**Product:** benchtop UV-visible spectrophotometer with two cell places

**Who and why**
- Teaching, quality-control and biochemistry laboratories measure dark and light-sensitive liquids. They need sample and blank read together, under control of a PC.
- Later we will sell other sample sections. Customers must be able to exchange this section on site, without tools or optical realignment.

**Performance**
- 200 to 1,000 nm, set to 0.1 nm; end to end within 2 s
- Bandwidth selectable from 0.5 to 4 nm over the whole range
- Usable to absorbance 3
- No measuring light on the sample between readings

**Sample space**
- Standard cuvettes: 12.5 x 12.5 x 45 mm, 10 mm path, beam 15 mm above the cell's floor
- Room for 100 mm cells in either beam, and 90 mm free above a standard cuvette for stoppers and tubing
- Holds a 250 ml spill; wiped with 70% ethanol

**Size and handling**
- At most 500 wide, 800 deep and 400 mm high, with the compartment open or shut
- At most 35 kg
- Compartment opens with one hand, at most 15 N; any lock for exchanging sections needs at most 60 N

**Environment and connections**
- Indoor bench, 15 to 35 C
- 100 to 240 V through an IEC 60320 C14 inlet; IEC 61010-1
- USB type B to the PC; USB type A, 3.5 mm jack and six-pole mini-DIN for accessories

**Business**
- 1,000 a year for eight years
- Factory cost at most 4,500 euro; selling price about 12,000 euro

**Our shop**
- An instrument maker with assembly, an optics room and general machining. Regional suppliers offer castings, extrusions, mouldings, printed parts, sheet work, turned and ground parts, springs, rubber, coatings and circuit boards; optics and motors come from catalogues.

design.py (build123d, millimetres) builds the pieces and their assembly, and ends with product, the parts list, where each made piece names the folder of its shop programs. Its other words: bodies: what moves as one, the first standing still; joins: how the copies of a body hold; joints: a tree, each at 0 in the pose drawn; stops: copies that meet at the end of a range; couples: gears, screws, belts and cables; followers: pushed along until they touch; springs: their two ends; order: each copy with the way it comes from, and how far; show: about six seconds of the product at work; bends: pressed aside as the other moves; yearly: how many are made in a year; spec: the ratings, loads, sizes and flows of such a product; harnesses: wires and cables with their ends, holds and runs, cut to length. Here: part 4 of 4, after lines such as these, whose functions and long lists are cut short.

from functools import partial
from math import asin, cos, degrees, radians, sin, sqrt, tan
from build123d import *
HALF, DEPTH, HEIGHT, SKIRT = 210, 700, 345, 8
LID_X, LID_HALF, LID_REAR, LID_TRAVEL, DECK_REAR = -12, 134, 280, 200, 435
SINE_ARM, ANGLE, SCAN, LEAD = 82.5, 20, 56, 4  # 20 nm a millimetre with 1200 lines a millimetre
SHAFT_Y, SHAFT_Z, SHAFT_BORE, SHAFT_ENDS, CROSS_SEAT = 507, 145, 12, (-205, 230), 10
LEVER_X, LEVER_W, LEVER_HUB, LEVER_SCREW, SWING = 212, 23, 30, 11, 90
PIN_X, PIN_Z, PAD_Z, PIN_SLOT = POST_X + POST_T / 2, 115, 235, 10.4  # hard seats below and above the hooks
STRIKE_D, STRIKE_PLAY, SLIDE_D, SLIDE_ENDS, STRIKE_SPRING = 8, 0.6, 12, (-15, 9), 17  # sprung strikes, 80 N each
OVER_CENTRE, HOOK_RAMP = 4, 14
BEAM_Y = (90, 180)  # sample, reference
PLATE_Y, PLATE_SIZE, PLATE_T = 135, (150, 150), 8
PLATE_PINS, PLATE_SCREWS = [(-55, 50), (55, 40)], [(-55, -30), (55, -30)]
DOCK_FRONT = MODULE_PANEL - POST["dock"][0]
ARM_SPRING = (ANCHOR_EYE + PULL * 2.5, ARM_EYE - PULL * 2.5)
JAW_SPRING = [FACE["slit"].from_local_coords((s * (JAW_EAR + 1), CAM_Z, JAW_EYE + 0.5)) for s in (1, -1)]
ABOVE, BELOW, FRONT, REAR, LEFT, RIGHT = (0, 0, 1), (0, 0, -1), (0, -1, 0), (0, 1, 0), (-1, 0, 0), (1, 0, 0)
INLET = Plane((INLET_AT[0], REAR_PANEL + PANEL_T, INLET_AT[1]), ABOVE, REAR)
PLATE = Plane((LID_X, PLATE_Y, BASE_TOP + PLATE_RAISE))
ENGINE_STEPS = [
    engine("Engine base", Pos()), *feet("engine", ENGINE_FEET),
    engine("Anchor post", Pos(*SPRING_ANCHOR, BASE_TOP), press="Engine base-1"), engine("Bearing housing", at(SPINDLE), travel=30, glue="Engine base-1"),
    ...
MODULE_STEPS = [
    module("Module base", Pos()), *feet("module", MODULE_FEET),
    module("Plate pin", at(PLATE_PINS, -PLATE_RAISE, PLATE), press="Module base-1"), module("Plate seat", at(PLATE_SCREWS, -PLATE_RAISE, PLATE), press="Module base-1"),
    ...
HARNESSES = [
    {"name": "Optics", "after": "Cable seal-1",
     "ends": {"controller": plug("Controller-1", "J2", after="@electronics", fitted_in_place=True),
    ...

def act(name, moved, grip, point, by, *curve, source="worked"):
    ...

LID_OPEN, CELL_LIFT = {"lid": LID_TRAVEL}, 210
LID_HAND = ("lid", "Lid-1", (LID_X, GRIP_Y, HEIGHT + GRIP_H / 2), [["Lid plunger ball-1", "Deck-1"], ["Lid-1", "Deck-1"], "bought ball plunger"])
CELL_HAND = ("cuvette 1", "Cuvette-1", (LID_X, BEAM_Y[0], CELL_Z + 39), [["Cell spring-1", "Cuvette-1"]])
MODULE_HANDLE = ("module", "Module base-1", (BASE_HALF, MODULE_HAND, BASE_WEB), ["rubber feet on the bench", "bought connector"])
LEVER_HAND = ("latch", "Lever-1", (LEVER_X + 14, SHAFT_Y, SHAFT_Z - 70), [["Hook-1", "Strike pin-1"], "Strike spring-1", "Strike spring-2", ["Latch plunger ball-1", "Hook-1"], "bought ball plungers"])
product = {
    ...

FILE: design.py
    "couples": [{"follows": "pusher", "drive": "lead screw", "ratio": LEAD / 360, "between": ["Lead nut-1", "Lead screw-1"]}],
    "followers": [{"joint": name, "toward": toward, "between": pair} for name, toward, *pair in (
        ("gratings", 1, "Arm pin-1", "Pusher-1"), ("home plunger", -1, "Home switch plunger-1", "Sine arm-1"),
        ("front jaw", 1, "Front jaw-1", "Slit cam-1"), ("rear jaw", 1, "Rear jaw-1", "Slit cam-1"), ("lid ball", -1, "Lid plunger ball-1", "Deck-1"),
        ("latch ball 1", -1, "Latch plunger ball-1", "Hook-1"), ("latch ball 2", -1, "Latch plunger ball-2", "Hook-2"),
        ("strike 1", -1, "Strike pin-1", "Hook-1"), ("strike 2", -1, "Strike pin-2", "Hook-2"))],
    "springs": [{"copy": "Arm spring-1", "from": ["engine", ARM_SPRING[0]], "to": ["gratings", ARM_SPRING[1]]},
                {"copy": "Jaw spring-1", "from": ["front jaw", JAW_SPRING[0]], "to": ["rear jaw", JAW_SPRING[1]]},
                *[{"copy": f"Strike spring-{k + 1}", "from": ["module", (s * PIN_X, DOCK_FRONT, SHAFT_Z)], "to": [f"strike {k + 1}", (s * PIN_X, DOCK_FRONT - STRIKE_SPRING, SHAFT_Z)]}
                  for k, s in enumerate((1, -1))]],
    "bends": [[f"Cell spring-{k}", f"Cuvette-{k}"] for k in (1, 2)],
    "harnesses": HARNESSES,

    "spec": {"size": [445, DEPTH, HEIGHT], "grams": 30800, "volts": 230, "watts": 100, "range_c": [15, 35],
             "mates": [["Cell holder-1", "cuvette holder"], ["Cuvette-1", "cuvette"]], "wetted": ["Cuvette-1"], "meets": ["water", "ethanol"],
             "work": [{"drive": "lead screw", "by": "motor", "out": "pusher", "travel": SCAN, "newtons": 5, "rated": 260}],
             "loads": [{"joint": "latch", "newtons": 50}],
             "acts": [act("press the mains rocker", "rocker", "Mains rocker-1", INLET.from_local_coords((7, 14, 6)), ["bought rocker switch"], (0, 1), (7, 5), (11, -1), (18, 4),
                          source="usual for a 10 A rocker"),
                      act("slide the lid open", *LID_HAND, (0, 7), (1, 6), (3, 3), (LID_TRAVEL, 3)),
                      act("lift the cuvette out", *CELL_HAND, (0, 1.1), (14, 1), (18, 0.1), (60, 0.1)),
                      act("lower the cuvette in", *CELL_HAND, (60, 0), (18, 0), (15, 1.2), (13, 0.9), (0, 0.9)),
                      act("slide the lid shut", *LID_HAND, (LID_TRAVEL, 3), (2, 3), (1, -1), (0, 3)),
                      act("pull the door off", "door", "Door-1", (LID_X, 14, HEIGHT), [f"Magnet-{k + 1}" for k in range(4)], (0, 24), (1, 9), (4, 4), (40, 4)),
                      act("undo a thumb screw", "thumb screw 1", "Thumb screw-1", PLATE.from_local_coords((*PLATE_SCREWS[0], PLATE_T + 8)),
                          [["Thumb screw-1", "Accessory plate-1"]], (0, 300), (30, 10), (4320, 5)),
                      act("lift the accessory plate", "plate", "Cell holder-1", (LID_X, BEAM_Y[0], 120), [], (0, 8), (8, 8)),
                      act("swing the lever open", *LEVER_HAND, (0, 50), (1, 42), (OVER_CENTRE, 32), (9, 18), (22, 3), (84, 3), (SWING, 6)),
                      act("draw the module off", *MODULE_HANDLE, (0, 110), (7, 95), (30, 90)),
                      act("push the module on", *MODULE_HANDLE, (30, 90), (7, 95), (0, 110)),
                      act("swing the lever shut", *LEVER_HAND, (SWING, 12), (84, 3), (22, 3), (13, 42), (9, 40), (OVER_CENTRE, 32), (1, 18), (0, 25))]},
    "order": [*ENGINE_STEPS, {"group": "module", "steps": MODULE_STEPS},
              {"put": ["@module"], "from": FRONT, "travel": 60}],  # docked with the lever open, which is then shut
    "show": [{"move": LID_OPEN, "seconds": 1}, {"move": {"cuvette 1": CELL_LIFT}, "seconds": 0.9}, {"move": {"cuvette 1": 0}, "seconds": 0.9},
             {"move": {"lid": 0}, "seconds": 1}, {"light": True, "seconds": 0.4},
             {"move": {"lead screw": 2400, "slit cam": 60, "filter wheel": 90}, "seconds": 1}, {"move": {"latch": SWING}, "seconds": 0.6}, {"move": {"latch": 0}, "seconds": 0.6}],
}
